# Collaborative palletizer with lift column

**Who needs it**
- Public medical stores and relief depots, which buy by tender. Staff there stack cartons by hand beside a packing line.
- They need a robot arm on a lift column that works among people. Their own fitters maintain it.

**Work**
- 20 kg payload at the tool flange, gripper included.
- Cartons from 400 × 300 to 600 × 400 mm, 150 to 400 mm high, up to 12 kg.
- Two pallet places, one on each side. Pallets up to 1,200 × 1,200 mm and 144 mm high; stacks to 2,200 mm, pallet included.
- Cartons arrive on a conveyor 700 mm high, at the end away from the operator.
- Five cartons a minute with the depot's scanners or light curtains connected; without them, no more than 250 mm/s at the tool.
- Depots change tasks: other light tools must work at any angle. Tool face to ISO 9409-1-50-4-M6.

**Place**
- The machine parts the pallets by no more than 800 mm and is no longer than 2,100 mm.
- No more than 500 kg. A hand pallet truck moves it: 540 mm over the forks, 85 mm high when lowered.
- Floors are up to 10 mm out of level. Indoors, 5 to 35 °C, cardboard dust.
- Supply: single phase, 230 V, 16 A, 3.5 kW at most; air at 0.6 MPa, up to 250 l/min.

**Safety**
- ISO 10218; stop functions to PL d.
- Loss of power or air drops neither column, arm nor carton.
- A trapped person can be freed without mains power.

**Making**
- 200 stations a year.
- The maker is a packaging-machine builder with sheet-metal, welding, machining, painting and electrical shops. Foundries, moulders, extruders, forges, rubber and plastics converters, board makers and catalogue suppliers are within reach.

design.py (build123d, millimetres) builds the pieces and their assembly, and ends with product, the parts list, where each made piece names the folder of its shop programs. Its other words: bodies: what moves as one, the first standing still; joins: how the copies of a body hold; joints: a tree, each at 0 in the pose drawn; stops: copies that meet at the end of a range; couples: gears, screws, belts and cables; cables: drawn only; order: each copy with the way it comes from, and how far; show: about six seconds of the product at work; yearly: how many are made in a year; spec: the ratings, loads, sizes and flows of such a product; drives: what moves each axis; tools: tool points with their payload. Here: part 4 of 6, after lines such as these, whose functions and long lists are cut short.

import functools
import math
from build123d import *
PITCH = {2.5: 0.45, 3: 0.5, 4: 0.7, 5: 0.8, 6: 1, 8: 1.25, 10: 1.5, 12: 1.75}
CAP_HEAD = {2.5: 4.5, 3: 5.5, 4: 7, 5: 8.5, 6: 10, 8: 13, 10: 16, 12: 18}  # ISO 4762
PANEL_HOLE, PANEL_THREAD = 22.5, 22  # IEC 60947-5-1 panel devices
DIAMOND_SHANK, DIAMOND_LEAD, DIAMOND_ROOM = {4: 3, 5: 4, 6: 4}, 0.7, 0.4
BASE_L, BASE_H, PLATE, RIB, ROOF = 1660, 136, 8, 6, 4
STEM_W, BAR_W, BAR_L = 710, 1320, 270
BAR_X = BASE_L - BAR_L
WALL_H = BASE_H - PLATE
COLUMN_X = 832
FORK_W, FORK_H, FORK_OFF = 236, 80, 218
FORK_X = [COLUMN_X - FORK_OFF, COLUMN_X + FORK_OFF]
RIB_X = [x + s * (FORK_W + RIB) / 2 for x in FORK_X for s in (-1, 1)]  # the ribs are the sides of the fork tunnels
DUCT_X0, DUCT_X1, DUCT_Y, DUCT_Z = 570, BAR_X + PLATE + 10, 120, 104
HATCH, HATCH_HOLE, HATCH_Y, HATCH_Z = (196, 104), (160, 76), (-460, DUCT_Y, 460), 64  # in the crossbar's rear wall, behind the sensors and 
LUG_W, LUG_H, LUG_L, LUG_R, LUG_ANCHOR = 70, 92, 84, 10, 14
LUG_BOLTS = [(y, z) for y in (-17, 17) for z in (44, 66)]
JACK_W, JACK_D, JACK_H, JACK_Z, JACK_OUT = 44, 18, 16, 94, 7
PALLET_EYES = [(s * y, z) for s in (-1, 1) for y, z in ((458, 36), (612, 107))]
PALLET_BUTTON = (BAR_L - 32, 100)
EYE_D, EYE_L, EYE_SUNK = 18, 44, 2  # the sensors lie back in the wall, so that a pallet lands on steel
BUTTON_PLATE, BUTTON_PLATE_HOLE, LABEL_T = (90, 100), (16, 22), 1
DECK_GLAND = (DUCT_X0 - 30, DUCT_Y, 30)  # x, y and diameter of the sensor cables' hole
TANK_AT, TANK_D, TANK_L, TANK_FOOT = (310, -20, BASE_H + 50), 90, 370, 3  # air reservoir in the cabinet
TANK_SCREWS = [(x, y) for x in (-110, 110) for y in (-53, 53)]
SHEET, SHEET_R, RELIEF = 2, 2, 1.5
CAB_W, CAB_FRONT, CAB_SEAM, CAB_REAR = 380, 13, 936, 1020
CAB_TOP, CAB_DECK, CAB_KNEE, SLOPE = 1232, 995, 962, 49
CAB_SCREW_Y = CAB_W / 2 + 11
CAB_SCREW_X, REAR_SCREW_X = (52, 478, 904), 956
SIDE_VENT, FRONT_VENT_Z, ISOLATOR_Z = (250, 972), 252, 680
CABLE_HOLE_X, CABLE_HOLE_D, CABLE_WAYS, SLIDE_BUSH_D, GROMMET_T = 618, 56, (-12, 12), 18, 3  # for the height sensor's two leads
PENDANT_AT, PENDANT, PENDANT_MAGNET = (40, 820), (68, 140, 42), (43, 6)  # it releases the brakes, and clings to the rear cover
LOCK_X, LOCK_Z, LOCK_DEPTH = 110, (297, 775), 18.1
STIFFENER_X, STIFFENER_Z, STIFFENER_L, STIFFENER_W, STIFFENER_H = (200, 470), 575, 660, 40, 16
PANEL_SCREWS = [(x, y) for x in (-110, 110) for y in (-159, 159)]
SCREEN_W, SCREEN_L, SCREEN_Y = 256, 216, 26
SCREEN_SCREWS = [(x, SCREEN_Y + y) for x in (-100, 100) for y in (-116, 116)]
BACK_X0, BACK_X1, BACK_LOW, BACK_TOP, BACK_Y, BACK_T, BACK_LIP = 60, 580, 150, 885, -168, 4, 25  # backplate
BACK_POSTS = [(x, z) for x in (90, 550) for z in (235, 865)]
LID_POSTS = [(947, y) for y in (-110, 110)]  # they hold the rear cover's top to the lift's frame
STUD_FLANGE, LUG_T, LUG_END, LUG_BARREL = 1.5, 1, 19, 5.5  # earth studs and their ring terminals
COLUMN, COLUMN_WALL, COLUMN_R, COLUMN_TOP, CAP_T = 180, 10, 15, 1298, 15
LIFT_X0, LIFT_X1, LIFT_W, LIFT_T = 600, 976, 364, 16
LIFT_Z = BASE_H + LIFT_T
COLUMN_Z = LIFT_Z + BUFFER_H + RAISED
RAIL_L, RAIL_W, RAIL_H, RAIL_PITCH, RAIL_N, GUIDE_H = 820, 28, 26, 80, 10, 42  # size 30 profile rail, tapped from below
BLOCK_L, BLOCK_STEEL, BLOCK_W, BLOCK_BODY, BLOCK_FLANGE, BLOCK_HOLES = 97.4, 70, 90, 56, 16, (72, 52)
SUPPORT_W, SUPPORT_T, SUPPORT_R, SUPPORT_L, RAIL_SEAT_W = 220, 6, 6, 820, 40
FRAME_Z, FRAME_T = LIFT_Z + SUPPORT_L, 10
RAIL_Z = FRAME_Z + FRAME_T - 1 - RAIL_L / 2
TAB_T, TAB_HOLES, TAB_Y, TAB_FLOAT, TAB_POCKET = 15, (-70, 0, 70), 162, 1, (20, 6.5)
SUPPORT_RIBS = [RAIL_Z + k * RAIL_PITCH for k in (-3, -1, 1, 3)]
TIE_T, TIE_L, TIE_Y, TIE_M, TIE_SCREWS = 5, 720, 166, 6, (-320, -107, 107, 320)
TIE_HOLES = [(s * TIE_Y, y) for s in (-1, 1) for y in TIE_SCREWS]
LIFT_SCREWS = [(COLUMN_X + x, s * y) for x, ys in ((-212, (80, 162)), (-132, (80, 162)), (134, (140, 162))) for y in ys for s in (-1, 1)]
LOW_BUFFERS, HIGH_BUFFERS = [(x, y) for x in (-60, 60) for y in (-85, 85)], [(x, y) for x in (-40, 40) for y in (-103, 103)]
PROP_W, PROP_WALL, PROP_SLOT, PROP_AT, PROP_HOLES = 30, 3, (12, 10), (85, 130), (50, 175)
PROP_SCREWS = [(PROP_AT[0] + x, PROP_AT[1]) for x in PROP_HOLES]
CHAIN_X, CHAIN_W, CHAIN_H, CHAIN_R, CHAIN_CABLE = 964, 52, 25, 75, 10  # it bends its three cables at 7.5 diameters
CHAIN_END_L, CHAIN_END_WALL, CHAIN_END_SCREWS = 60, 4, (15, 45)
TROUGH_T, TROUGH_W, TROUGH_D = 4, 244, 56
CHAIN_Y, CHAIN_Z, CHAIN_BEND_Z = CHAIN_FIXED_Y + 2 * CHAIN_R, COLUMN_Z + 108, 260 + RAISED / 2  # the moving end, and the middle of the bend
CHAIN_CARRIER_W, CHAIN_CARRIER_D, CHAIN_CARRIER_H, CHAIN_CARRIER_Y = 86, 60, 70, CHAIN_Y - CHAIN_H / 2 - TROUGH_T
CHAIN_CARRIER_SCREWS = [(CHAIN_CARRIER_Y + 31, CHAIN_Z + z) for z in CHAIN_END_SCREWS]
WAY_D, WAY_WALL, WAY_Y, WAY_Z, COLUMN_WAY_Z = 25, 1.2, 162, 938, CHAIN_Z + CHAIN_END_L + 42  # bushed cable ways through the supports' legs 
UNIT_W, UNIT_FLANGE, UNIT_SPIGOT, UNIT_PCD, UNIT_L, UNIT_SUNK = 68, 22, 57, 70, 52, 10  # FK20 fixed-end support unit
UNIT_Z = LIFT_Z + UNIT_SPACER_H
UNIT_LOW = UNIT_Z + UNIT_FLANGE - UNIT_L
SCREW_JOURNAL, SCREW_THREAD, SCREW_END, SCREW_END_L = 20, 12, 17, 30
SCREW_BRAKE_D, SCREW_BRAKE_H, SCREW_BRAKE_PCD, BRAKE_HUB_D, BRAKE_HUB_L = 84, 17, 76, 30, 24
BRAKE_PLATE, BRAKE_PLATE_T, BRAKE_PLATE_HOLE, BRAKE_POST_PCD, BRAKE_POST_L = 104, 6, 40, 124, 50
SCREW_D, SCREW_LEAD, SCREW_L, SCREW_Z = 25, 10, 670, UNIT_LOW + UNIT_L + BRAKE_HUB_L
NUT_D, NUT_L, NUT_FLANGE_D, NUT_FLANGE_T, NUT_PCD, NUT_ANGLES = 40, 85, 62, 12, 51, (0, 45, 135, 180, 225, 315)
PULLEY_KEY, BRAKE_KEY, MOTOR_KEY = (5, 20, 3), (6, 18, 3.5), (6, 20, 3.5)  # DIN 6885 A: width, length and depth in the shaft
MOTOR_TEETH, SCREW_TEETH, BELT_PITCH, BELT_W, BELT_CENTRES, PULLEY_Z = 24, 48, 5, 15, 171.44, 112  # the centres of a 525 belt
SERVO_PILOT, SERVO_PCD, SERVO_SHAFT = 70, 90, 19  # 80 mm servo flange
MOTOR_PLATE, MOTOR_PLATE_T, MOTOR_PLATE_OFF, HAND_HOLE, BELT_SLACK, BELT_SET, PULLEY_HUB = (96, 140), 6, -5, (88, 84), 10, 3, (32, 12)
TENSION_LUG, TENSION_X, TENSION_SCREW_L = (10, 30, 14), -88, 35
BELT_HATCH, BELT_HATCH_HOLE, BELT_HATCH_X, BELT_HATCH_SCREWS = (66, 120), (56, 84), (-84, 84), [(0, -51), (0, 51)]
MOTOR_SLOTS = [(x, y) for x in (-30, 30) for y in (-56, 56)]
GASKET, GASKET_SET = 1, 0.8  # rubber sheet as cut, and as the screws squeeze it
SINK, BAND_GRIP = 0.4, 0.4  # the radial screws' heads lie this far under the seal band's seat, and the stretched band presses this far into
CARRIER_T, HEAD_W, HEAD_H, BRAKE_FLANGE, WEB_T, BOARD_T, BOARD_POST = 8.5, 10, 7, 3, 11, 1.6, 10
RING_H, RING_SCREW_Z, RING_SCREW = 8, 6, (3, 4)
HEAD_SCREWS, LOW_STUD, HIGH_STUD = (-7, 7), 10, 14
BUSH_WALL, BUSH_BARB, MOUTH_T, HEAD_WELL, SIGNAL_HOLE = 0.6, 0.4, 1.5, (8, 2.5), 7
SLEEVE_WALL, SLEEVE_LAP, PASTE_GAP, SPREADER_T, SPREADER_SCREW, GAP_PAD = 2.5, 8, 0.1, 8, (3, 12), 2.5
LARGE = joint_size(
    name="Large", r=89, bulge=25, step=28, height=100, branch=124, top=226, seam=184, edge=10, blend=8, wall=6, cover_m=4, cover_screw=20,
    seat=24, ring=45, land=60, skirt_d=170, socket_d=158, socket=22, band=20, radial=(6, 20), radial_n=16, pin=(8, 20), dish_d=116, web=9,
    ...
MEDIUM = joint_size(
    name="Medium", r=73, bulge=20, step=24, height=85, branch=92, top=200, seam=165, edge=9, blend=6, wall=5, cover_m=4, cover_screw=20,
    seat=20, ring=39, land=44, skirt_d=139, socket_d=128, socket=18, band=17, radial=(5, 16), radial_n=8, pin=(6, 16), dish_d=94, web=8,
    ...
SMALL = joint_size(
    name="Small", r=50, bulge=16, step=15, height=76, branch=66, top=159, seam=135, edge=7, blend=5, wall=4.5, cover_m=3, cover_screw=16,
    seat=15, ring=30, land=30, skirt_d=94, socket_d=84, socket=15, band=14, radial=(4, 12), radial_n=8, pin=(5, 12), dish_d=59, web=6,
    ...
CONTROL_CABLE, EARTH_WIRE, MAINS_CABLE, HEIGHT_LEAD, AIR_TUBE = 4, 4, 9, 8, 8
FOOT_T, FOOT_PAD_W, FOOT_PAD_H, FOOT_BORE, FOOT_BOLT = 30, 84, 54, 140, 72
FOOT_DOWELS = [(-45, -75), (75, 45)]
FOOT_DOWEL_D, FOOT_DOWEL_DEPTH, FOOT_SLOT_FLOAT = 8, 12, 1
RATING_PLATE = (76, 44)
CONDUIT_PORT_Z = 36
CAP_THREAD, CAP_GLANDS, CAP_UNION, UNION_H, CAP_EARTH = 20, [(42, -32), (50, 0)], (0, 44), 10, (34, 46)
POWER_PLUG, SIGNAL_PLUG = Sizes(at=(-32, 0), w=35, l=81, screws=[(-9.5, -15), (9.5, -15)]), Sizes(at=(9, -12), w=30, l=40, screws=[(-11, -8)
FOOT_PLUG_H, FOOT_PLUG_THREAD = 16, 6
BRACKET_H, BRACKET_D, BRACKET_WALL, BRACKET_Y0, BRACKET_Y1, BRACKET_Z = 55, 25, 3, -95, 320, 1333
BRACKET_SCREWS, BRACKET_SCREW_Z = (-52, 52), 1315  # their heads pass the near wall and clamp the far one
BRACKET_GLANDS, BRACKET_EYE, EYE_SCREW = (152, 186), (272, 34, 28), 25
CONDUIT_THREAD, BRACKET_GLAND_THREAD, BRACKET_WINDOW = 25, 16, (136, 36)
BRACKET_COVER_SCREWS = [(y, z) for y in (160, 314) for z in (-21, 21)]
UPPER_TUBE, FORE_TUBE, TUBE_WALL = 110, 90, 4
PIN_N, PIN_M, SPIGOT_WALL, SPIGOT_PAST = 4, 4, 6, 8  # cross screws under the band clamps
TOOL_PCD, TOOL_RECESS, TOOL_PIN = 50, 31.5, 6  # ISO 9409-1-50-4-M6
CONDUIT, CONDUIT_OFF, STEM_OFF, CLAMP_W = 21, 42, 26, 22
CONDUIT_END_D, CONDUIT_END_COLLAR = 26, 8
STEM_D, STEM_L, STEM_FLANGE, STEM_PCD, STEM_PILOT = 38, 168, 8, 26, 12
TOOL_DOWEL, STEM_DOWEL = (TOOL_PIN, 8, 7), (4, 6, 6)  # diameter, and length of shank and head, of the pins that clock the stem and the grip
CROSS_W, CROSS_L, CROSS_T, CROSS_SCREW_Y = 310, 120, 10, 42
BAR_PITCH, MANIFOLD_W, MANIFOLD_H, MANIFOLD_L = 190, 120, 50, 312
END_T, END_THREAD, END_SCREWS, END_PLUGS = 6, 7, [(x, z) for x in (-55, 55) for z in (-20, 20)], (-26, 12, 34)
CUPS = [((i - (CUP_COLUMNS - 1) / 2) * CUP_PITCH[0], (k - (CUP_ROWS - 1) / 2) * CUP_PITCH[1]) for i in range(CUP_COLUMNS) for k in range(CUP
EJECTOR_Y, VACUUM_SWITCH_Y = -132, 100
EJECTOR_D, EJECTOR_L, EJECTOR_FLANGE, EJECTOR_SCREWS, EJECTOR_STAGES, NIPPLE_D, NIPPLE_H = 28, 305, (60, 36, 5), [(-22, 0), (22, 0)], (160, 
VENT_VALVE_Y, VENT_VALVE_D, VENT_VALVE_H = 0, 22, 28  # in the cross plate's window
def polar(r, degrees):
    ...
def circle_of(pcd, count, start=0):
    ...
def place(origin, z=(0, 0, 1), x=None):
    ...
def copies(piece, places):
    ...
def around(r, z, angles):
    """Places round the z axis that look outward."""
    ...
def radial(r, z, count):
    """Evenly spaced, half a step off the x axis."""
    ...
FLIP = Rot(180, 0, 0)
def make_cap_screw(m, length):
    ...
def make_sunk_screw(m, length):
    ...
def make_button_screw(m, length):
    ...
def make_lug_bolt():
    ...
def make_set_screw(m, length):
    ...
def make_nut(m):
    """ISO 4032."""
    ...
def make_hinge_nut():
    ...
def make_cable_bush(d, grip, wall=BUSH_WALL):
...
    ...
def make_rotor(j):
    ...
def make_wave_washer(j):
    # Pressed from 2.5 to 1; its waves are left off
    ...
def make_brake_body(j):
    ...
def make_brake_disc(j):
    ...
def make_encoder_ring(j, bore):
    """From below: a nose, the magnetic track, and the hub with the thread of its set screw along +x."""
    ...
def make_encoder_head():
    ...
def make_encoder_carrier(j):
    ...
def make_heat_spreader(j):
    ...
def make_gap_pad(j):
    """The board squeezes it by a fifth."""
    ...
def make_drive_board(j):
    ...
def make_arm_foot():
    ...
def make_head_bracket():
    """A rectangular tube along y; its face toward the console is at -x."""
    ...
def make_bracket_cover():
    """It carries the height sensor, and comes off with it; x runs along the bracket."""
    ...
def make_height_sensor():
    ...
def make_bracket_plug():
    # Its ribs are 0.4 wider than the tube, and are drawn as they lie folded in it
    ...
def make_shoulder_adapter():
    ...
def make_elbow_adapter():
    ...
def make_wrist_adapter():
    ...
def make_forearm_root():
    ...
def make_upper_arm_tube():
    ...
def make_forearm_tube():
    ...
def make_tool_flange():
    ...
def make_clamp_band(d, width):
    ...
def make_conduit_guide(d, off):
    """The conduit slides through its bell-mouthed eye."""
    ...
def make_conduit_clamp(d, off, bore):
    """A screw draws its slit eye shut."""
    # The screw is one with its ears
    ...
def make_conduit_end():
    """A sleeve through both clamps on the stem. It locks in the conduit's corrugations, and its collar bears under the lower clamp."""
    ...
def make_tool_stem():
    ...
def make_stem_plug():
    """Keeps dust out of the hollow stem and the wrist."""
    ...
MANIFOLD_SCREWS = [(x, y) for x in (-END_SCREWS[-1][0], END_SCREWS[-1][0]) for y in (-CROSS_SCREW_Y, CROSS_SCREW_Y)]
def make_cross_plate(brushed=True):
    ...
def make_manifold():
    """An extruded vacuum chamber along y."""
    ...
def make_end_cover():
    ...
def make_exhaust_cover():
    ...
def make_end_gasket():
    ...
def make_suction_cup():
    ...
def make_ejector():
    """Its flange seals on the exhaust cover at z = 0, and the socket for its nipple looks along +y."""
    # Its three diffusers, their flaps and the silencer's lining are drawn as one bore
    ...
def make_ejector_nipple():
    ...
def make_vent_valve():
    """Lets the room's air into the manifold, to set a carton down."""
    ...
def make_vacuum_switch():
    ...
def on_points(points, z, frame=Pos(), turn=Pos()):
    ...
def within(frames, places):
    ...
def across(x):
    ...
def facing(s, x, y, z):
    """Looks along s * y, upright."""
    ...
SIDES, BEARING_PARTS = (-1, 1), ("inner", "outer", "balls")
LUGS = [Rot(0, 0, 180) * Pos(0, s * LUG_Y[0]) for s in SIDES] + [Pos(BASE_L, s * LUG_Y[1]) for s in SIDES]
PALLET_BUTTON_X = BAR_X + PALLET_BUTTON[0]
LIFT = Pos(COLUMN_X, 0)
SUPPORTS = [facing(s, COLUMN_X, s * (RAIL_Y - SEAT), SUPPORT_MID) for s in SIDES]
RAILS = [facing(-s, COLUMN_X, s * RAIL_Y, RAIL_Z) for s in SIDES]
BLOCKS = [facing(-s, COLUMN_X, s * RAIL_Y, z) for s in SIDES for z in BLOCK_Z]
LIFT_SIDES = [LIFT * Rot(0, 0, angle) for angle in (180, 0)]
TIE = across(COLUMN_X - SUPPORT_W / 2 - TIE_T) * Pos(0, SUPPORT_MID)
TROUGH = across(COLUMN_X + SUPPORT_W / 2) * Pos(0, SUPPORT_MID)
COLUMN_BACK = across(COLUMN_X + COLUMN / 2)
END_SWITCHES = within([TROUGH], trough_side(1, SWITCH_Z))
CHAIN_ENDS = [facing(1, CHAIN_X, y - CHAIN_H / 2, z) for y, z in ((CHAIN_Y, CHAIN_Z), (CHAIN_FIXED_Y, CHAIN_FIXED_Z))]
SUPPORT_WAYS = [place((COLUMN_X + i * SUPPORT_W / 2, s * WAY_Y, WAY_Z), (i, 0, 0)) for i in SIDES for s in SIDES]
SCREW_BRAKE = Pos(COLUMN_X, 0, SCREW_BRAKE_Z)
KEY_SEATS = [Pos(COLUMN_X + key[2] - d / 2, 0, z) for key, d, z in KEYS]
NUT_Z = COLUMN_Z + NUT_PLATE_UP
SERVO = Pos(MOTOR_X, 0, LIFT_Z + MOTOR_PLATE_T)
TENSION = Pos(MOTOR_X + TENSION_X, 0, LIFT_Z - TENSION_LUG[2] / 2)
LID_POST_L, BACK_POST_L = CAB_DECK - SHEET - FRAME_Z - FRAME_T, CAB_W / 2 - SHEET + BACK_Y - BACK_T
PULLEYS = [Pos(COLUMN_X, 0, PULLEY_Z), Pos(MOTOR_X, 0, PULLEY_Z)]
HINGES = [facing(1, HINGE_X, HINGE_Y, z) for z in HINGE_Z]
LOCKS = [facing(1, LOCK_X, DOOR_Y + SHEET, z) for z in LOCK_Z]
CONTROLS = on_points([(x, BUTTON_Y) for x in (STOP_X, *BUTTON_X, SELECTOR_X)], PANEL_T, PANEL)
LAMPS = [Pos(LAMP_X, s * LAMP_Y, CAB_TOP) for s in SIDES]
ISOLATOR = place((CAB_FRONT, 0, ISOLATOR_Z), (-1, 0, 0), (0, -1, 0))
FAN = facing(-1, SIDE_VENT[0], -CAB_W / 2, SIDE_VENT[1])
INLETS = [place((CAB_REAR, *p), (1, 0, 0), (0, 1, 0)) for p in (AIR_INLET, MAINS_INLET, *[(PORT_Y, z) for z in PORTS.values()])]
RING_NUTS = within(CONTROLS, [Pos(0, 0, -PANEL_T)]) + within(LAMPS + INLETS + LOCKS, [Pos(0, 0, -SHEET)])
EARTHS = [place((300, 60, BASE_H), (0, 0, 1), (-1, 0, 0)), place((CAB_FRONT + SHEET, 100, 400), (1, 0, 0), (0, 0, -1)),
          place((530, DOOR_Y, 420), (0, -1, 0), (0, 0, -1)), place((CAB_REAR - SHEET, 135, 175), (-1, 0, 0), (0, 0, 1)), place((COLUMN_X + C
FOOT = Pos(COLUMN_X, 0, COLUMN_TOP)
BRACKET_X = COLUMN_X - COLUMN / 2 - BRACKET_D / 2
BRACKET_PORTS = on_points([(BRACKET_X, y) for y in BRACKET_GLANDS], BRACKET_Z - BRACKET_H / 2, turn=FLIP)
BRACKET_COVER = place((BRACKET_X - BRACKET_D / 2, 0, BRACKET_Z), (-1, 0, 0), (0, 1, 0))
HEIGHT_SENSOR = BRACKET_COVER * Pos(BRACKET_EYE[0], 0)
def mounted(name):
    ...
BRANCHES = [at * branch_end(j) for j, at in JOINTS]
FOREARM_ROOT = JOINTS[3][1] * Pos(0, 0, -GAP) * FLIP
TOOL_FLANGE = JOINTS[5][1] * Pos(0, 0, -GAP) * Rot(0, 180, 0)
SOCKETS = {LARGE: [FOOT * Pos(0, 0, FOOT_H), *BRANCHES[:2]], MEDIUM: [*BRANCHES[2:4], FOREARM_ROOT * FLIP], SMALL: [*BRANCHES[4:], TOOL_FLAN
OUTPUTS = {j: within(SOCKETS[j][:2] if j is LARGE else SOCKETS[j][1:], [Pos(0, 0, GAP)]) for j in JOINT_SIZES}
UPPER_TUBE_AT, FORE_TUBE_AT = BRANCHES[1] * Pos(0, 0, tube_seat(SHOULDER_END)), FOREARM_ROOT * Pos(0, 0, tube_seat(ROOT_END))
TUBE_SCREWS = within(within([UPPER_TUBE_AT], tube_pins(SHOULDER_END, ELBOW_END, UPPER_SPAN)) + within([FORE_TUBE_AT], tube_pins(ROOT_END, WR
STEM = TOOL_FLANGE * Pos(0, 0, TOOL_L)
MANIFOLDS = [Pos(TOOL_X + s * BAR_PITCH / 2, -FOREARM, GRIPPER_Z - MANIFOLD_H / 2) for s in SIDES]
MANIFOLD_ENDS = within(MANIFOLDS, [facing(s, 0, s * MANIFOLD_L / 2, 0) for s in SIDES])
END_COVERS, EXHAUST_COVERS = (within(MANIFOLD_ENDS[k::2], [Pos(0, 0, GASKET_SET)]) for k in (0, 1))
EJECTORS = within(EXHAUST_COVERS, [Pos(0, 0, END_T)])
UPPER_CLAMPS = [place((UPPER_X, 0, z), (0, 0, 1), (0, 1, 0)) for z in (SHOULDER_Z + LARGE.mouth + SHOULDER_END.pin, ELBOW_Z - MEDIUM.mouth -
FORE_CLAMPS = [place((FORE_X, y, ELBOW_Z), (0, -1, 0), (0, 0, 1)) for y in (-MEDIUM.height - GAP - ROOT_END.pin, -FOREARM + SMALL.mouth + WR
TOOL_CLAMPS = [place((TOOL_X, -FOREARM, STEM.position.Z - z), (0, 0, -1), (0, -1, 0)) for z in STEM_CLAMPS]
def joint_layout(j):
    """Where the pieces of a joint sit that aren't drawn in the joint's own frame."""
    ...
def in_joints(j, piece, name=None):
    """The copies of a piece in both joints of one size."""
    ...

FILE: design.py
def on_outputs(j, piece, name=None):
    return copies(piece, within(OUTPUTS[j], joint_layout(j).get(name, [Pos()])))


def socket_places(j):
    """The dowel and the screws of a socket."""
    return around(j.band_r - SINK, -j.socket / 2, [0]), radial(j.band_r - SINK, -j.socket / 2, j.radial_n)


def socket_dowels(j):
    return copies(make_pull_dowel(*j.pin), within(SOCKETS[j], socket_places(j)[0]))


def socket_screws(j):
    return copies(make_sunk_screw(*j.radial), within(SOCKETS[j], socket_places(j)[1]))


def seal_bands(j, which):
    return copies(make_seal_band(j), within(SOCKETS[j][which], [Pos(0, 0, -j.band)]))


if __name__ == "__main__":
    assembly = Compound(children=[
        Pos(0, 0, WALL_H) * make_deck(),  # Deck-1
        *copies(make_stem_side(), [upright(y).location for y in (PLATE - STEM_W / 2, STEM_W / 2)]),  # Stem side
        across(0) * make_stem_end(),  # Stem end-1
        across(RIB_X[0] - RIB / 2) * make_front_rib(),  # Front rib-1
        *copies(make_cross_rib(), [across(x - RIB / 2) for x in RIB_X[2:]]),  # Cross rib
        across(RIB_X[1] - RIB / 2) * make_belt_rib(),  # Belt rib-1
        across(BAR_X) * make_crossbar_front(),  # Crossbar front-1
        across(BASE_L - PLATE) * make_crossbar_rear(),  # Crossbar rear-1
        *copies(make_crossbar_end(), [upright(y).location * Pos(BAR_X, 0) for y in (PLATE - BAR_W / 2, BAR_W / 2)]),  # Crossbar end
        *copies(make_tunnel_roof(), [Pos(x, 0, FORK_H) for x in FORK_X]),  # Tunnel roof
        Pos(COLUMN_X, 0, FORK_H) * make_belt_guard(),  # Belt guard-1
        Pos(DUCT_X0, DUCT_Y, DUCT_Z) * make_cable_duct(),  # Cable duct-1
        Pos(DUCT_X1, DUCT_Y, DUCT_Z) * make_duct_bush(),  # Duct bush-1
        *copies(make_sensor_hatch(), on_points([(y, HATCH_Z) for y in HATCH_Y], 0, across(BASE_L))),  # Sensor hatch
        *copies(make_button_screw(5, 8), on_points(HATCH_THREADS, SHEET, across(BASE_L))),  # Sensor hatch screw
        Pos(*DECK_GLAND[:2], BASE_H) * make_deck_grommet(),  # Deck grommet-1
        *copies(make_jack_block(), within(LUGS, [Pos(0, 0, JACK_Z)])),  # Jack block
        *copies(make_foot_lug(), LUGS),  # Foot lug
        *copies(make_lug_bolt(), within(LUGS, on_points(LUG_BOLTS, 0, across(PLATE)))),  # Lug bolt
        *copies(make_set_screw(8, 30), within(LUGS, [Pos(JACK_OUT, 0, LUG_H + 30)])),  # Levelling screw
        *copies(make_pallet_sensor(), on_points(PALLET_EYES, 0, across(BAR_X), FLIP)),  # Pallet sensor
        *copies(make_label(BUTTON_PLATE, (BUTTON_PLATE_HOLE, EYE_D + 0.5)), [facing(-1, PALLET_BUTTON_X - BUTTON_PLATE_HOLE[0], y, PALLET_BUTTON[1] - BUTTON_PLATE_HOLE[1]) for y in (-BAR_W / 2, BAR_W / 2 + LABEL_T)]),  # Button plate
        *copies(make_pallet_button(), [facing(s, PALLET_BUTTON_X, s * (BAR_W / 2 + LABEL_T), PALLET_BUTTON[1]) for s in SIDES]),  # Pallet button
        Pos(TANK_AT) * make_air_reservoir(),  # Air reservoir-1
        *copies(make_cap_screw(6, 10), on_points(TANK_SCREWS, BASE_H + TANK_FOOT, Pos(TANK_AT[:2]))),  # Reservoir screw
        Pos(*PROP_AT, BASE_H + PROP_W / 2) * make_column_prop(),  # Column prop-1
        *copies(make_cap_screw(6, 10), on_points(PROP_SCREWS, BASE_H + PROP_WALL)),  # Prop screw

        Pos(COLUMN_X, 0, BASE_H) * make_lift_plate(),  # Lift plate-1
        *copies(make_cap_screw(8, 25), on_points(LIFT_SCREWS, LIFT_Z)),  # Lift screw
        *copies(make_rail_support(), SUPPORTS),  # Rail support
        *copies(make_support_tab(), within(LIFT_SIDES, [Pos(0, TAB_Y, z) for z in (LIFT_Z + TAB_T / 2, FRAME_Z - TAB_T / 2)])),  # Support tab
        *copies(make_support_rib(), within(LIFT_SIDES, [Pos(0, TAB_Y, z) for z in SUPPORT_RIBS])),  # Support rib
        *copies(make_button_screw(10, 25), on_points(TAB_SCREWS, BASE_H + TAB_POCKET[1], LIFT, FLIP)),  # Lower tab screw
        *copies(make_button_screw(10, 25), on_points(TAB_SCREWS, FRAME_Z + FRAME_T, LIFT)),  # Upper tab screw
        Pos(COLUMN_X, 0, FRAME_Z) * make_top_frame(),  # Top frame-1
        Pos(COLUMN_X, 0, FRAME_Z + FRAME_T) * make_column_wiper(),  # Column wiper-1
        TIE * make_tie_plate(),  # Tie plate-1
        TROUGH * make_chain_trough(),  # Chain trough-1
        *copies(make_cap_screw(TIE_M, 12), on_points(TIE_HOLES, 0, TIE, FLIP) + on_points(TIE_HOLES, TROUGH_T, TROUGH)),  # Tie screw
        *copies(make_cable_bush(WAY_D, SUPPORT_T, WAY_WALL), SUPPORT_WAYS),  # Support bush
        COLUMN_BACK * Pos(CHAIN_Y, COLUMN_WAY_Z) * make_cable_bush(WAY_D, COLUMN_WALL, WAY_WALL),  # Column bush-1
        COLUMN_BACK * Pos(CHAIN_CARRIER_Y, CHAIN_Z) * make_chain_carrier(),  # Chain carrier-1
        *copies(make_cap_screw(6, 12), on_points(CHAIN_CARRIER_SCREWS, TROUGH_T, COLUMN_BACK)),  # Chain carrier screw
        *copies(make_chain_end(), CHAIN_ENDS),  # Chain end
        *copies(make_button_screw(5, 8), within(CHAIN_ENDS, on_points([(0, y) for y in CHAIN_END_SCREWS], -TROUGH_T, turn=FLIP))),  # Chain end screw
        *copies(make_rail(), RAILS),  # Rail
        *copies(make_cap_screw(8, 20), within(SUPPORTS, on_points([(0, RAIL_Z - SUPPORT_MID + y) for y in RAIL_HOLES], SUPPORT_T))),  # Rail screw
        *copies(make_guide_block(), BLOCKS),  # Guide block
        *copies(make_cap_screw(8, 25), within(BLOCKS, on_points(BLOCK_SCREWS, GUIDE_H - BLOCK_FLANGE, turn=FLIP))),  # Block screw
        Pos(COLUMN_X, 0, COLUMN_Z) * make_column(),  # Column-1
        Pos(COLUMN_X, 0, COLUMN_TOP - CAP_T) * make_column_cap(),  # Column cap-1
        Pos(COLUMN_X, 0, NUT_Z) * make_nut_plate(),  # Nut plate-1
        Pos(COLUMN_X, 0, NUT_Z) * make_ball_nut(),  # Ball nut-1
        *copies(make_cap_screw(6, 25), on_points([polar(NUT_PCD / 2, a) for a in NUT_ANGLES], NUT_Z - NUT_FLANGE_T, LIFT, FLIP)),  # Nut screw
        Pos(COLUMN_X, 0, SCREW_Z) * make_ball_screw(),  # Ball screw-1
        KEY_SEATS[0] * make_key(*PULLEY_KEY[:2]),  # Pulley key-1
        KEY_SEATS[1] * make_key(*BRAKE_KEY[:2]),  # Brake key-1
        Pos(COLUMN_X, 0, LIFT_Z) * make_unit_spacer(),  # Unit spacer-1
        Pos(COLUMN_X, 0, UNIT_Z) * make_support_unit(),  # Support unit-1
        Pos(COLUMN_X, 0, UNIT_LOW) * make_ring(SCREW_JOURNAL, 34, UNIT_L),  # Support unit inner-1
        *copies(make_cap_screw(6, 50), on_points(circle_of(UNIT_PCD, 4, 45), UNIT_Z + UNIT_FLANGE - UNIT_SUNK, LIFT)),  # Support unit screw
        Pos(COLUMN_X, 0, UNIT_LOW) * make_lock_nut(),  # Lock nut-1
        *copies(make_standoff(6, BRAKE_POST_L, 10), on_points(BRAKE_POSTS, LIFT_Z, LIFT)),  # Brake post
        SCREW_BRAKE * Pos(0, 0, -BRAKE_PLATE_T) * make_brake_plate(),  # Brake plate-1
        *copies(make_cap_screw(6, 12), on_points(BRAKE_POSTS, 0, SCREW_BRAKE)),  # Brake plate screw
        SCREW_BRAKE * make_screw_brake(),  # Screw brake-1
        SCREW_BRAKE * make_screw_brake_hub(),  # Screw brake hub-1
        *copies(make_cap_screw(4, 25), on_points(BRAKE_SCREWS, SCREW_BRAKE_H, SCREW_BRAKE)),  # Brake screw
        SERVO * Pos(0, 0, -MOTOR_PLATE_T) * make_motor_plate(),  # Motor plate-1
        *copies(make_cap_screw(6, 16), on_points(MOTOR_SLOTS, 0, SERVO)),  # Motor plate screw
        TENSION * make_tension_lug(),  # Tension lug-1
        place((LIFT_X0 - TENSION_SCREW_L, 0, TENSION.position.Z), (-1, 0, 0)) * make_set_screw(6, TENSION_SCREW_L),  # Tension screw-1
        place(TENSION.position, (-1, 0, 0), (0, 1, 0)) * make_nut(6),  # Tension nut-1
        *copies(make_belt_hatch(), on_points([(x, 0) for x in BELT_HATCH_X], LIFT_Z, LIFT)),  # Belt hatch
        *copies(make_button_screw(5, 8), on_points(BELT_HATCH_THREADS, LIFT_Z + SHEET, LIFT)),  # Belt hatch screw
        SERVO * make_lift_motor(),  # Lift motor-1
        SERVO * make_lift_motor_shaft(),  # Lift motor shaft-1
        *copies(make_cap_screw(5, 16), on_points(circle_of(SERVO_PCD, 4, 45), 10, SERVO)),  # Lift motor screw
        PULLEYS[0] * make_pulley(SCREW_TEETH, SCREW_END, PULLEY_KEY),  # Screw pulley-1
        PULLEYS[1] * make_pulley(MOTOR_TEETH, SERVO_SHAFT, MOTOR_KEY, PULLEY_HUB),  # Motor pulley-1
        *copies(make_set_screw(4, 6), [at * place((d / 2 + 6, 0, BELT_W / 2 + 3), (1, 0, 0)) for at, d in zip(PULLEYS, (SCREW_END, SERVO_SHAFT))]),  # Pulley set screw
        PULLEYS[0] * Pos(0, 0, 3) * make_belt(),  # Belt-1
        *copies(make_buffer(), on_points(LOW_BUFFERS, LIFT_Z, LIFT) + on_points(HIGH_BUFFERS, FRAME_Z, LIFT, FLIP)),  # Buffer
        *copies(make_end_switch(), END_SWITCHES),  # End switch

        Pos() * make_vent_side(),  # Vent side-1
        Pos() * make_door_side(),  # Door side-1
        Pos() * make_cabinet_front(),  # Cabinet front-1
        Pos() * make_cabinet_deck(),  # Cabinet deck-1
        Pos() * make_rear_cover(),  # Rear cover-1
        Pos(0, 0, CAB_DECK - SHEET) * make_rear_lid(),  # Rear lid-1
        *copies(make_standoff(5, LID_POST_L, 8), on_points(LID_POSTS, FRAME_Z + FRAME_T)),  # Lid post
        *copies(make_button_screw(5, 8), on_points(LID_POSTS, CAB_DECK)),  # Lid screw
        *copies(make_button_screw(6, 10), on_points([(x, s * CAB_SCREW_Y) for x in (*CAB_SCREW_X, REAR_SCREW_X) for s in SIDES], BASE_H + SHEET)),  # Cabinet screw
        Pos(0, CAB_W / 2 - SHEET) * make_door_frame(),  # Door frame-1
        Pos(0, CAB_W / 2 - SHEET) * make_door_seal(),  # Door seal-1
        Pos(0, DOOR_Y + SHEET) * make_door(),  # Door-1
        *copies(make_door_stiffener(), [facing(-1, x, DOOR_Y, STIFFENER_Z) for x in STIFFENER_X]),  # Door stiffener
        *copies(make_hinge_fixed_leaf(), HINGES),  # Hinge fixed leaf
        *copies(make_hinge_door_leaf(), HINGES),  # Hinge door leaf
        *copies(make_sunk_screw(4, 20), [facing(1, x, HINGE_Y - 0.2, z) for s in SIDES for x, z in hinge_screws(s)]),  # Hinge screw
        *copies(make_hinge_nut(), [facing(-1, x, y, z) for s, y in zip(SIDES, (DOOR_Y, CAB_W / 2 - SHEET)) for x, z in hinge_screws(s)]),  # Hinge nut
        *copies(make_lock_housing(), LOCKS),  # Lock housing
        *copies(make_lock_barrel(), LOCKS),  # Lock barrel
        *copies(make_lock_tongue(), within(LOCKS, [Pos(0, 0, -LOCK_DEPTH)])),  # Lock tongue
        *copies(make_button_screw(5, 10), within(LOCKS, [Pos(0, 0, -LOCK_DEPTH - 3) * FLIP])),  # Tongue screw
        CONSOLE * make_console_gasket(),  # Console gasket-1
        PANEL * make_console_panel(),  # Console panel-1
        *copies(make_cap_screw(4, 8), on_points(PANEL_SCREWS, -SHEET, CONSOLE, FLIP)),  # Panel screw
        PANEL * Pos(0, SCREEN_Y) * make_touchscreen(),  # Touchscreen-1
        *copies(make_cap_screw(4, 6), on_points(SCREEN_SCREWS, -2, PANEL, FLIP)),  # Console screw
        CONTROLS[0] * make_emergency_stop(),  # Emergency stop-1
        *copies(make_push_button(), CONTROLS[1:-1]),  # Push button
        CONTROLS[-1] * make_selector(),  # Selector-1
        *copies(make_lamp_base(), LAMPS),  # Lamp base
        *copies(make_lamp_dome(), within(LAMPS, [Pos(0, 0, 24)])),  # Lamp dome
        *copies(make_ring_nut(), RING_NUTS),  # Ring nut
        ISOLATOR * make_isolator_plate(),  # Isolator plate-1
        ISOLATOR * Pos(0, 0, 10) * make_isolator_knob(),  # Isolator knob-1
        ISOLATOR * Pos(0, 0, -SHEET) * make_isolator_switch(),  # Isolator switch-1
        FAN * make_filter_fan(),  # Filter fan-1
        ISOLATOR * Pos(0, FRONT_VENT_Z - ISOLATOR_Z) * make_outlet_filter(),  # Outlet filter-1
        INLETS[0] * make_air_inlet(),  # Air inlet-1
        INLETS[1] * make_connector(PANEL_THREAD, 10),  # Mains inlet-1
        INLETS[2] * make_connector(PANEL_THREAD, 10),  # Stop socket-1
        INLETS[3] * make_connector(PANEL_THREAD, 10),  # Guard socket-1

        INLETS[4] * make_connector(PANEL_THREAD, 10),  # Conveyor socket-1
        INLETS[5] * make_connector(PANEL_THREAD, 10),  # Network socket-1
        INLETS[6] * make_connector(PANEL_THREAD, 10),  # Release socket-1
        across(CAB_REAR + PENDANT_MAGNET[1]) * Pos(PENDANT_AT) * make_release_pendant(),  # Release pendant-1
        across(CAB_REAR) * Pos(PENDANT_AT) * make_pendant_magnet(),  # Pendant magnet-1
        Pos(CABLE_HOLE_X, 0, CAB_DECK) * make_grommet(),  # Grommet-1
        *copies(make_slide_bush(), [Pos(CABLE_HOLE_X, y, CAB_DECK) for y in CABLE_WAYS]),  # Slide bush
        Pos() * make_backplate(),  # Backplate-1
        *copies(make_weld_post(BACK_POST_L), [facing(1, x, SHEET - CAB_W / 2, z) for x, z in BACK_POSTS]),  # Backplate post
        *copies(make_cap_screw(6, 12), [facing(1, x, BACK_Y, z) for x, z in BACK_POSTS]),  # Post screw
        *copies(make_device("Robot controller"), mounted("Robot controller")),  # Robot controller
        *copies(make_device("Input and output box"), mounted("Input and output box")),  # Input and output box
        *copies(make_device("Arm supply"), mounted("Arm supply")),  # Arm supply
        *copies(make_device("Braking resistor"), mounted("Braking resistor")),  # Braking resistor
        *copies(make_device("Lift servo drive"), mounted("Lift servo drive")),  # Lift servo drive
        *copies(make_device("Circuit breaker"), mounted("Circuit breaker")),  # Circuit breaker
        *copies(make_device("Contactor"), mounted("Contactor")),  # Contactor
        *copies(make_device("Safety relay"), mounted("Safety relay")),  # Safety relay
        *copies(make_device("Control supply"), mounted("Control supply")),  # Control supply
        *copies(make_device("Terminal block"), mounted("Terminal block")),  # Terminal block
        *copies(make_device("Filter regulator"), mounted("Filter regulator")),  # Filter regulator
        *copies(make_device("Solenoid valve"), mounted("Solenoid valve")),  # Solenoid valve
        *copies(make_device("Arm terminals"), mounted("Arm terminals")),  # Arm terminals
        *copies(make_device("Arm contactor"), mounted("Arm contactor")),  # Arm contactor
        *copies(make_device("Earth bar"), mounted("Earth bar")),  # Earth bar
        *copies(make_cable_clamp(), mounted("Cable clamp")),  # Cable clamp
        *copies(make_device("Release battery"), mounted("Release battery")),  # Release battery
        *copies(make_device("Release converter"), mounted("Release converter")),  # Release converter
        *copies(make_cap_screw(4, 6), [facing(1, x, BACK_Y + 2, z) for x, z in DEVICE_SCREWS]),  # Device screw
        *copies(make_earth_stud(), EARTHS),  # Earth stud
        *copies(make_earth_lug(), within(EARTHS, [Pos(0, 0, STUD_FLANGE)])),  # Earth lug
        *copies(make_nut(6), within(EARTHS, [Pos(0, 0, STUD_FLANGE + LUG_T)])),  # Earth nut

        FOOT * make_arm_foot(),  # Arm foot-1
        *copies(make_cap_screw(12, 45), on_points(FOOT_BOLTS, FOOT_T, FOOT)),  # Foot bolt
        *copies(make_dowel(FOOT_DOWEL_D, 20), on_points(FOOT_DOWELS, -10, FOOT)),  # Foot dowel
        FOOT * facing(-1, 0, -COLUMN / 2, FOOT_PAD_H / 2) * make_label(RATING_PLATE),  # Rating plate-1
        FOOT * facing(1, 0, COLUMN / 2, CONDUIT_PORT_Z) * make_gland(CONDUIT_THREAD, CONDUIT + 0.5, 10),  # Conduit gland-1
        *copies(make_gland(CAP_THREAD, CHAIN_CABLE + 0.4, 10), on_points(CAP_GLANDS, 0, FOOT)),  # Cap gland
        FOOT * Pos(CAP_UNION) * make_air_union(),  # Air union-1
        FOOT * Pos(POWER_PLUG.at) * make_foot_plug(POWER_PLUG),  # Power plug-1
        FOOT * Pos(SIGNAL_PLUG.at) * make_foot_plug(SIGNAL_PLUG),  # Signal plug-1
        *copies(make_cap_screw(3, 20), on_points(FOOT_PLUG_SCREWS, FOOT_PLUG_H, FOOT)),  # Foot plug screw
        Pos(BRACKET_X, 0, BRACKET_Z) * make_head_bracket(),  # Head bracket-1
        *copies(make_cap_screw(6, 12), on_points([(y, BRACKET_SCREW_Z) for y in BRACKET_SCREWS], -BRACKET_WALL, across(BRACKET_X + BRACKET_D / 2), FLIP)),  # Bracket screw
        *copies(make_bracket_plug(), [facing(s, BRACKET_X, y, BRACKET_Z) for s, y in zip(SIDES, (BRACKET_Y0, BRACKET_Y1))]),  # Bracket plug
        *copies(make_gland(BRACKET_GLAND_THREAD, HEIGHT_LEAD + 0.4, 6), BRACKET_PORTS),  # Bracket gland
        BRACKET_COVER * make_bracket_cover(),  # Bracket cover-1
        *copies(make_button_screw(3, 5), on_points(BRACKET_COVER_SCREWS, SHEET, BRACKET_COVER)),  # Bracket cover screw
        HEIGHT_SENSOR * make_height_sensor(),  # Height sensor-1
        *copies(make_button_screw(4, 8), on_points([(s * EYE_SCREW, 0) for s in SIDES], SHEET, HEIGHT_SENSOR)),  # Height sensor screw

        *in_joints(LARGE, make_housing(LARGE)),  # Large housing
        *in_joints(LARGE, make_cover(LARGE)),  # Large cover
        *in_joints(LARGE, make_cover_gasket(LARGE), "cover gasket"),  # Large cover gasket
        *in_joints(LARGE, make_cap_screw(LARGE.cover_m, LARGE.cover_screw), "cover screw"),  # Large cover screw
        *in_joints(LARGE, make_wear_ring(LARGE), "wear ring"),  # Large wear ring
        *in_joints(LARGE, make_reducer_housing(LARGE)),  # Large reducer
        *on_outputs(LARGE, make_reducer_output(LARGE)),  # Large reducer output
        *in_joints(LARGE, make_wave_generator(LARGE)),  # Large wave generator
        *in_joints(LARGE, make_cap_screw(*LARGE.flange_screw), "flange screw"),  # Large flange screw
        *on_outputs(LARGE, make_output_flange(LARGE)),  # Large output flange
        *on_outputs(LARGE, make_cap_screw(*LARGE.out_screw), "output screw"),  # Large output screw
        *on_outputs(LARGE, make_diamond_pin(*LARGE.out_dowel), "output dowel"),  # Large output dowel
        *in_joints(LARGE, make_output_tube(LARGE), "output tube"),  # Large output tube
        *in_joints(LARGE, make_rotor_shaft(LARGE)),  # Large rotor shaft
        *in_joints(LARGE, make_cap_screw(*LARGE.input_screw), "shaft screw"),  # Large shaft screw
        *in_joints(LARGE, make_rotor(LARGE)),  # Large rotor
        *in_joints(LARGE, make_stator(LARGE)),  # Large stator
        *in_joints(LARGE, make_winding_head(LARGE), "winding head"),  # Large winding head
        *in_joints(LARGE, make_motor_casing(LARGE)),  # Large motor casing
        *in_joints(LARGE, make_cap_screw(*LARGE.casing_screw), "casing screw"),  # Large casing screw
        *in_joints(LARGE, make_inner_ring(*LARGE.bearing), "rotor bearing inner"),  # Large rotor bearing inner
        *in_joints(LARGE, make_outer_ring(*LARGE.bearing), "rotor bearing outer"),  # Large rotor bearing outer
        *in_joints(LARGE, make_bearing_balls(*LARGE.bearing), "rotor bearing balls"),  # Large rotor bearing balls
        *in_joints(LARGE, make_wave_washer(LARGE), "wave washer"),  # Large wave washer
        *in_joints(LARGE, make_brake_body(LARGE), "brake"),  # Large brake
        *in_joints(LARGE, make_brake_disc(LARGE), "brake disc"),  # Large brake disc
        *in_joints(LARGE, make_standoff(LARGE.post_m, LARGE.post, LOW_STUD), "carrier post"),  # Large carrier post
        *in_joints(LARGE, make_encoder_ring(LARGE, LARGE.ring_bore), "motor encoder ring"),  # Large motor encoder ring
        *in_joints(LARGE, make_set_screw(*RING_SCREW), "motor ring screw"),  # Large motor ring screw
        *in_joints(LARGE, make_encoder_carrier(LARGE), "encoder carrier"),  # Large encoder carrier
        *in_joints(LARGE, make_inner_ring(*LARGE.tail_bearing), "tail bearing inner"),  # Large tail bearing inner
        *in_joints(LARGE, make_outer_ring(*LARGE.tail_bearing), "tail bearing outer"),  # Large tail bearing outer
        *in_joints(LARGE, make_bearing_balls(*LARGE.tail_bearing), "tail bearing balls"),  # Large tail bearing balls
        *in_joints(LARGE, make_encoder_head(), "read head"),  # Large read head
        *in_joints(LARGE, make_cap_screw(2.5, 14), "head screw"),  # Large head screw
        *in_joints(LARGE, make_standoff(LARGE.post_m, BOARD_POST, HIGH_STUD), "board post"),  # Large board post
        *in_joints(LARGE, make_encoder_ring(LARGE, LARGE.tube[0]), "joint encoder ring"),  # Large joint encoder ring
        *in_joints(LARGE, make_set_screw(*RING_SCREW), "joint ring screw"),  # Large joint ring screw
        *in_joints(LARGE, make_heat_spreader(LARGE), "heat spreader"),  # Large heat spreader
        *in_joints(LARGE, make_sunk_screw(*SPREADER_SCREW), "spreader screw"),  # Large spreader screw
        *in_joints(LARGE, make_gap_pad(LARGE), "gap pad"),  # Large gap pad
        *in_joints(LARGE, make_drive_board(LARGE), "drive board"),  # Large drive board
        *in_joints(LARGE, make_cable_bush(SIGNAL_HOLE, CARRIER_T), "signal bush"),  # Large signal bush
        *in_joints(LARGE, make_cable_bush(LARGE.mouth_d, MOUTH_T), "tube bush"),  # Large tube bush
        *in_joints(LARGE, make_cap_screw(LARGE.post_m, 8), "board screw"),  # Large board screw
        *socket_dowels(LARGE),  # Large socket dowel
        *socket_screws(LARGE),  # Large socket screw
        *seal_bands(LARGE, slice(3)),  # Large seal band

        *in_joints(MEDIUM, make_housing(MEDIUM)),  # Medium housing
        *in_joints(MEDIUM, make_cover(MEDIUM)),  # Medium cover
        *in_joints(MEDIUM, make_cover_gasket(MEDIUM), "cover gasket"),  # Medium cover gasket
        *in_joints(MEDIUM, make_cap_screw(MEDIUM.cover_m, MEDIUM.cover_screw), "cover screw"),  # Medium cover screw
        *in_joints(MEDIUM, make_wear_ring(MEDIUM), "wear ring"),  # Medium wear ring
        *in_joints(MEDIUM, make_reducer_housing(MEDIUM)),  # Medium reducer
        *on_outputs(MEDIUM, make_reducer_output(MEDIUM)),  # Medium reducer output
        *in_joints(MEDIUM, make_wave_generator(MEDIUM)),  # Medium wave generator
        *in_joints(MEDIUM, make_cap_screw(*MEDIUM.flange_screw), "flange screw"),  # Medium flange screw
        *on_outputs(MEDIUM, make_output_flange(MEDIUM)),  # Medium output flange
        *on_outputs(MEDIUM, make_cap_screw(*MEDIUM.out_screw), "output screw"),  # Medium output screw
        *on_outputs(MEDIUM, make_diamond_pin(*MEDIUM.out_dowel), "output dowel"),  # Medium output dowel
        *in_joints(MEDIUM, make_output_tube(MEDIUM), "output tube"),  # Medium output tube
        *in_joints(MEDIUM, make_rotor_shaft(MEDIUM)),  # Medium rotor shaft
        *in_joints(MEDIUM, make_cap_screw(*MEDIUM.input_screw), "shaft screw"),  # Medium shaft screw
        *in_joints(MEDIUM, make_rotor(MEDIUM)),  # Medium rotor
        *in_joints(MEDIUM, make_stator(MEDIUM)),  # Medium stator
        *in_joints(MEDIUM, make_winding_head(MEDIUM), "winding head"),  # Medium winding head
        *in_joints(MEDIUM, make_motor_casing(MEDIUM)),  # Medium motor casing
        *in_joints(MEDIUM, make_cap_screw(*MEDIUM.casing_screw), "casing screw"),  # Medium casing screw
        *in_joints(MEDIUM, make_inner_ring(*MEDIUM.bearing), "rotor bearing inner"),  # Medium rotor bearing inner
        *in_joints(MEDIUM, make_outer_ring(*MEDIUM.bearing), "rotor bearing outer"),  # Medium rotor bearing outer
        *in_joints(MEDIUM, make_bearing_balls(*MEDIUM.bearing), "rotor bearing balls"),  # Medium rotor bearing balls
        *in_joints(MEDIUM, make_wave_washer(MEDIUM), "wave washer"),  # Medium wave washer
        *in_joints(MEDIUM, make_brake_body(MEDIUM), "brake"),  # Medium brake
        *in_joints(MEDIUM, make_brake_disc(MEDIUM), "brake disc"),  # Medium brake disc
        *in_joints(MEDIUM, make_standoff(MEDIUM.post_m, MEDIUM.post, LOW_STUD), "carrier post"),  # Medium carrier post
        *in_joints(MEDIUM, make_encoder_ring(MEDIUM, MEDIUM.ring_bore), "motor encoder ring"),  # Medium motor encoder ring
        *in_joints(MEDIUM, make_set_screw(*RING_SCREW), "motor ring screw"),  # Medium motor ring screw
        *in_joints(MEDIUM, make_encoder_carrier(MEDIUM), "encoder carrier"),  # Medium encoder carrier
        *in_joints(MEDIUM, make_inner_ring(*MEDIUM.tail_bearing), "tail bearing inner"),  # Medium tail bearing inner
        *in_joints(MEDIUM, make_outer_ring(*MEDIUM.tail_bearing), "tail bearing outer"),  # Medium tail bearing outer
        *in_joints(MEDIUM, make_bearing_balls(*MEDIUM.tail_bearing), "tail bearing balls"),  # Medium tail bearing balls
        *in_joints(MEDIUM, make_encoder_head(), "read head"),  # Medium read head
        *in_joints(MEDIUM, make_cap_screw(2.5, 14), "head screw"),  # Medium head screw
        *in_joints(MEDIUM, make_standoff(MEDIUM.post_m, BOARD_POST, HIGH_STUD), "board post"),  # Medium board post
        *in_joints(MEDIUM, make_encoder_ring(MEDIUM, MEDIUM.tube[0]), "joint encoder ring"),  # Medium joint encoder ring
        *in_joints(MEDIUM, make_set_screw(*RING_SCREW), "joint ring screw"),  # Medium joint ring screw
        *in_joints(MEDIUM, make_heat_spreader(MEDIUM), "heat spreader"),  # Medium heat spreader
        *in_joints(MEDIUM, make_sunk_screw(*SPREADER_SCREW), "spreader screw"),  # Medium spreader screw
        *in_joints(MEDIUM, make_gap_pad(MEDIUM), "gap pad"),  # Medium gap pad
        *in_joints(MEDIUM, make_drive_board(MEDIUM), "drive board"),  # Medium drive board
        *in_joints(MEDIUM, make_cable_bush(SIGNAL_HOLE, CARRIER_T), "signal bush"),  # Medium signal bush
        *in_joints(MEDIUM, make_cable_bush(MEDIUM.mouth_d, MOUTH_T), "tube bush"),  # Medium tube bush
        *in_joints(MEDIUM, make_cap_screw(MEDIUM.post_m, 8), "board screw"),  # Medium board screw
        *socket_dowels(MEDIUM),  # Medium socket dowel
        *socket_screws(MEDIUM),  # Medium socket screw
        *seal_bands(MEDIUM, slice(2)),  # Medium seal band

        *in_joints(SMALL, make_housing(SMALL)),  # Small housing
        *in_joints(SMALL, make_cover(SMALL)),  # Small cover
        *in_joints(SMALL, make_cover_gasket(SMALL), "cover gasket"),  # Small cover gasket
        *in_joints(SMALL, make_cap_screw(SMALL.cover_m, SMALL.cover_screw), "cover screw"),  # Small cover screw
        *in_joints(SMALL, make_wear_ring(SMALL), "wear ring"),  # Small wear ring
        *in_joints(SMALL, make_reducer_housing(SMALL)),  # Small reducer
        *on_outputs(SMALL, make_reducer_output(SMALL)),  # Small reducer output
        *in_joints(SMALL, make_wave_generator(SMALL)),  # Small wave generator
        *in_joints(SMALL, make_cap_screw(*SMALL.flange_screw), "flange screw"),  # Small flange screw
        *on_outputs(SMALL, make_output_flange(SMALL)),  # Small output flange
        *on_outputs(SMALL, make_cap_screw(*SMALL.out_screw), "output screw"),  # Small output screw
        *on_outputs(SMALL, make_diamond_pin(*SMALL.out_dowel), "output dowel"),  # Small output dowel
        *in_joints(SMALL, make_output_tube(SMALL), "output tube"),  # Small output tube
        *in_joints(SMALL, make_rotor_shaft(SMALL)),  # Small rotor shaft
        *in_joints(SMALL, make_cap_screw(*SMALL.input_screw), "shaft screw"),  # Small shaft screw
        *in_joints(SMALL, make_rotor(SMALL)),  # Small rotor
        *in_joints(SMALL, make_stator(SMALL)),  # Small stator
        *in_joints(SMALL, make_winding_head(SMALL), "winding head"),  # Small winding head
        *in_joints(SMALL, make_motor_casing(SMALL)),  # Small motor casing
        *in_joints(SMALL, make_cap_screw(*SMALL.casing_screw), "casing screw"),  # Small casing screw
        *in_joints(SMALL, make_inner_ring(*SMALL.bearing), "rotor bearing inner"),  # Small rotor bearing inner
        *in_joints(SMALL, make_outer_ring(*SMALL.bearing), "rotor bearing outer"),  # Small rotor bearing outer
        *in_joints(SMALL, make_bearing_balls(*SMALL.bearing), "rotor bearing balls"),  # Small rotor bearing balls
        *in_joints(SMALL, make_wave_washer(SMALL), "wave washer"),  # Small wave washer
        *in_joints(SMALL, make_brake_body(SMALL), "brake"),  # Small brake
        *in_joints(SMALL, make_brake_disc(SMALL), "brake disc"),  # Small brake disc
        *in_joints(SMALL, make_standoff(SMALL.post_m, SMALL.post, LOW_STUD), "carrier post"),  # Small carrier post
        *in_joints(SMALL, make_encoder_ring(SMALL, SMALL.ring_bore), "motor encoder ring"),  # Small motor encoder ring
        *in_joints(SMALL, make_set_screw(*RING_SCREW), "motor ring screw"),  # Small motor ring screw
        *in_joints(SMALL, make_encoder_carrier(SMALL), "encoder carrier"),  # Small encoder carrier
        *in_joints(SMALL, make_inner_ring(*SMALL.tail_bearing), "tail bearing inner"),  # Small tail bearing inner
        *in_joints(SMALL, make_outer_ring(*SMALL.tail_bearing), "tail bearing outer"),  # Small tail bearing outer
        *in_joints(SMALL, make_bearing_balls(*SMALL.tail_bearing), "tail bearing balls"),  # Small tail bearing balls
        *in_joints(SMALL, make_encoder_head(), "read head"),  # Small read head
        *in_joints(SMALL, make_cap_screw(2.5, 14), "head screw"),  # Small head screw
        *in_joints(SMALL, make_standoff(SMALL.post_m, BOARD_POST, HIGH_STUD), "board post"),  # Small board post
        *in_joints(SMALL, make_encoder_ring(SMALL, SMALL.tube[0]), "joint encoder ring"),  # Small joint encoder ring
        *in_joints(SMALL, make_set_screw(*RING_SCREW), "joint ring screw"),  # Small joint ring screw
        *in_joints(SMALL, make_heat_spreader(SMALL), "heat spreader"),  # Small heat spreader
        *in_joints(SMALL, make_sunk_screw(*SPREADER_SCREW), "spreader screw"),  # Small spreader screw
        *in_joints(SMALL, make_gap_pad(SMALL), "gap pad"),  # Small gap pad
        *in_joints(SMALL, make_drive_board(SMALL), "drive board"),  # Small drive board
        *in_joints(SMALL, make_cable_bush(SIGNAL_HOLE, CARRIER_T), "signal bush"),  # Small signal bush
        *in_joints(SMALL, make_cable_bush(SMALL.mouth_d, MOUTH_T), "tube bush"),  # Small tube bush
        *in_joints(SMALL, make_cap_screw(SMALL.post_m, 8), "board screw"),  # Small board screw
        *socket_dowels(SMALL),  # Small socket dowel
        *socket_screws(SMALL),  # Small socket screw
        *seal_bands(SMALL, slice(3)),  # Small seal band

        *seal_bands(MEDIUM, slice(2, 3)),  # Forearm seal band
        BRANCHES[1] * make_shoulder_adapter(),  # Shoulder adapter-1
        UPPER_TUBE_AT * make_upper_arm_tube(),  # Upper arm tube-1
        BRANCHES[2] * make_elbow_adapter(),  # Elbow adapter-1
        FOREARM_ROOT * make_forearm_root(),  # Forearm root-1
        FORE_TUBE_AT * make_forearm_tube(),  # Forearm tube-1
        BRANCHES[4] * make_wrist_adapter(),  # Wrist adapter-1
        *copies(make_sunk_screw(PIN_M, 10), TUBE_SCREWS),  # Tube screw
        *copies(make_clamp_band(UPPER_TUBE, CLAMP_W), UPPER_CLAMPS),  # Upper arm band
        *copies(make_conduit_clamp(UPPER_TUBE, CONDUIT_OFF, CONDUIT + 0.2), UPPER_CLAMPS),  # Upper arm holder
        *copies(make_clamp_band(FORE_TUBE, CLAMP_W), FORE_CLAMPS),  # Forearm band
        *copies(make_conduit_guide(FORE_TUBE, CONDUIT_OFF), FORE_CLAMPS),  # Forearm holder

        TOOL_FLANGE * make_tool_flange(),  # Tool flange-1
        STEM * make_tool_stem(),  # Tool stem-1
        STEM * Pos(TOOL_PCD / 2, 0, 0) * FLIP * make_diamond_pin(*TOOL_DOWEL),  # Tool dowel-1
        STEM * Pos(STEM_PCD / 2, 0, STEM_L) * make_diamond_pin(*STEM_DOWEL),  # Stem dowel-1
        STEM * Pos(0, 0, STEM_L + 4) * make_stem_plug(),  # Stem plug-1
        *copies(make_cap_screw(6, 16), on_points(circle_of(TOOL_PCD, 4, 45), STEM_FLANGE, STEM)),  # Tool screw
        *copies(make_clamp_band(STEM_D, CLAMP_W), TOOL_CLAMPS),  # Stem band
        *copies(make_conduit_clamp(STEM_D, STEM_OFF, CONDUIT_END_D), TOOL_CLAMPS),  # Stem holder
        TOOL_CLAMPS[0] * Pos(STEM_D / 2 + STEM_OFF, 0) * make_conduit_end(),  # Conduit end-1
        STEM * Pos(0, 0, STEM_L) * make_cross_plate(),  # Cross plate-1
        *copies(make_cap_screw(6, 20), on_points(circle_of(STEM_PCD, 4, 45), STEM_L + CROSS_T, STEM)),  # Stem screw
        *copies(make_manifold(), MANIFOLDS),  # Manifold
        *copies(make_cap_screw(5, 20), within(MANIFOLDS, on_points(MANIFOLD_SCREWS, MANIFOLD_H / 2 + CROSS_T))),  # Manifold screw
        *copies(make_end_gasket(), MANIFOLD_ENDS),  # End gasket
        *copies(make_end_cover(), END_COVERS),  # End cover
        *copies(make_exhaust_cover(), EXHAUST_COVERS),  # Exhaust cover
        *copies(make_sunk_screw(4, 12), within(MANIFOLD_ENDS, on_points(END_SCREWS, GASKET_SET + END_T - 0.1))),  # End screw
        *copies(make_set_screw(6, 6), within(END_COVERS, on_points([(x, 0) for x in END_PLUGS], END_T))),  # Port plug
        *copies(make_suction_cup(), within(MANIFOLDS, on_points(CUPS, -MANIFOLD_H / 2))),  # Suction cup
        *copies(make_ejector(), EJECTORS),  # Ejector
        *copies(make_cap_screw(4, 10), within(EJECTORS, on_points(EJECTOR_SCREWS, EJECTOR_FLANGE[2]))),  # Ejector screw
        *copies(make_ejector_nipple(), within(MANIFOLDS, [Pos(0, EJECTOR_Y, MANIFOLD_H / 2)])),  # Ejector nipple
        *copies(make_vent_valve(), within(MANIFOLDS, [Pos(0, VENT_VALVE_Y, MANIFOLD_H / 2)])),  # Vent valve
        *copies(make_vacuum_switch(), within(MANIFOLDS, [Pos(0, VACUUM_SWITCH_Y, MANIFOLD_H / 2)])),  # Vacuum switch
    ])


# ================================================================ product
def each(name, count, first=0):
    return [f"{name}-{first + k + 1}" for k in range(count)]


def one(*names):
    return [f"{name}-1" for name in names]


def xyz(v):
    return [round(c, 3) for c in v]


def point(frame, p=(0, 0, 0)):
    return (frame * Pos(*p)).position


def way(frame, d=(0, 0, 1)):
    return xyz(point(frame, d) - frame.position)


def made(name, material, finish, **more):
    return {name: {"folder": name.lower().replace(" ", "_"), "material": material, "finish": finish, **more}}


def unit(name, finish, grams, *threads, material="steel", **more):
    return {"bought": name, "finish": finish, "material": material, "grams": grams, **({"threads": list(threads)} if threads else {}), **more}


def standard(code, m, length, **more):
    return {"bought": f"{code} M{m}x{length}", **more}


def thread(male, d, start, end, pitch=None, at=(0, 0)):
    return {"male": male, "d": d, "pitch": pitch or PITCH[d], "from": [*xyz(at), start], "to": [*xyz(at), end]}


def tapped(d, points, start, end):
    return [thread(False, d, start, end, at=p) for p in points]


def cross_thread(m, inner, outer, z):
    """The thread of a set screw, along +x."""
    return {"male": False, "d": m, "pitch": PITCH[m], "from": [inner, 0, z], "to": [round(outer, 2), 0, z]}


def diamond_pin(d, shank, head):
    return unit(f"diamond locating pin, head {d} f7 x {head}, shank {DIAMOND_SHANK[d]} m6 x {shank}, hardened and ground", "steel", round(0.006 * DIAMOND_SHANK[d] ** 2 * shank + 0.004 * d ** 2 * head, 1))


def standoff(m, length, stud):
    return unit(f"hexagon standoff M{m} x {length}, male and female", "brass", round(CAP_HEAD[m] ** 2 * length / 150), thread(True, m, 0, -stud), thread(False, m, length, length - 8), material="brass")


STEEL, SHEET_STEEL, ALUMINIUM, CASTING = "mild steel S235", "steel DC01", "aluminium 6061-T6", "aluminium A356"
BLACK, WHITE, SILVER = "#141416 paint", "#e9ebee paint", "#b4b9c0 paint"
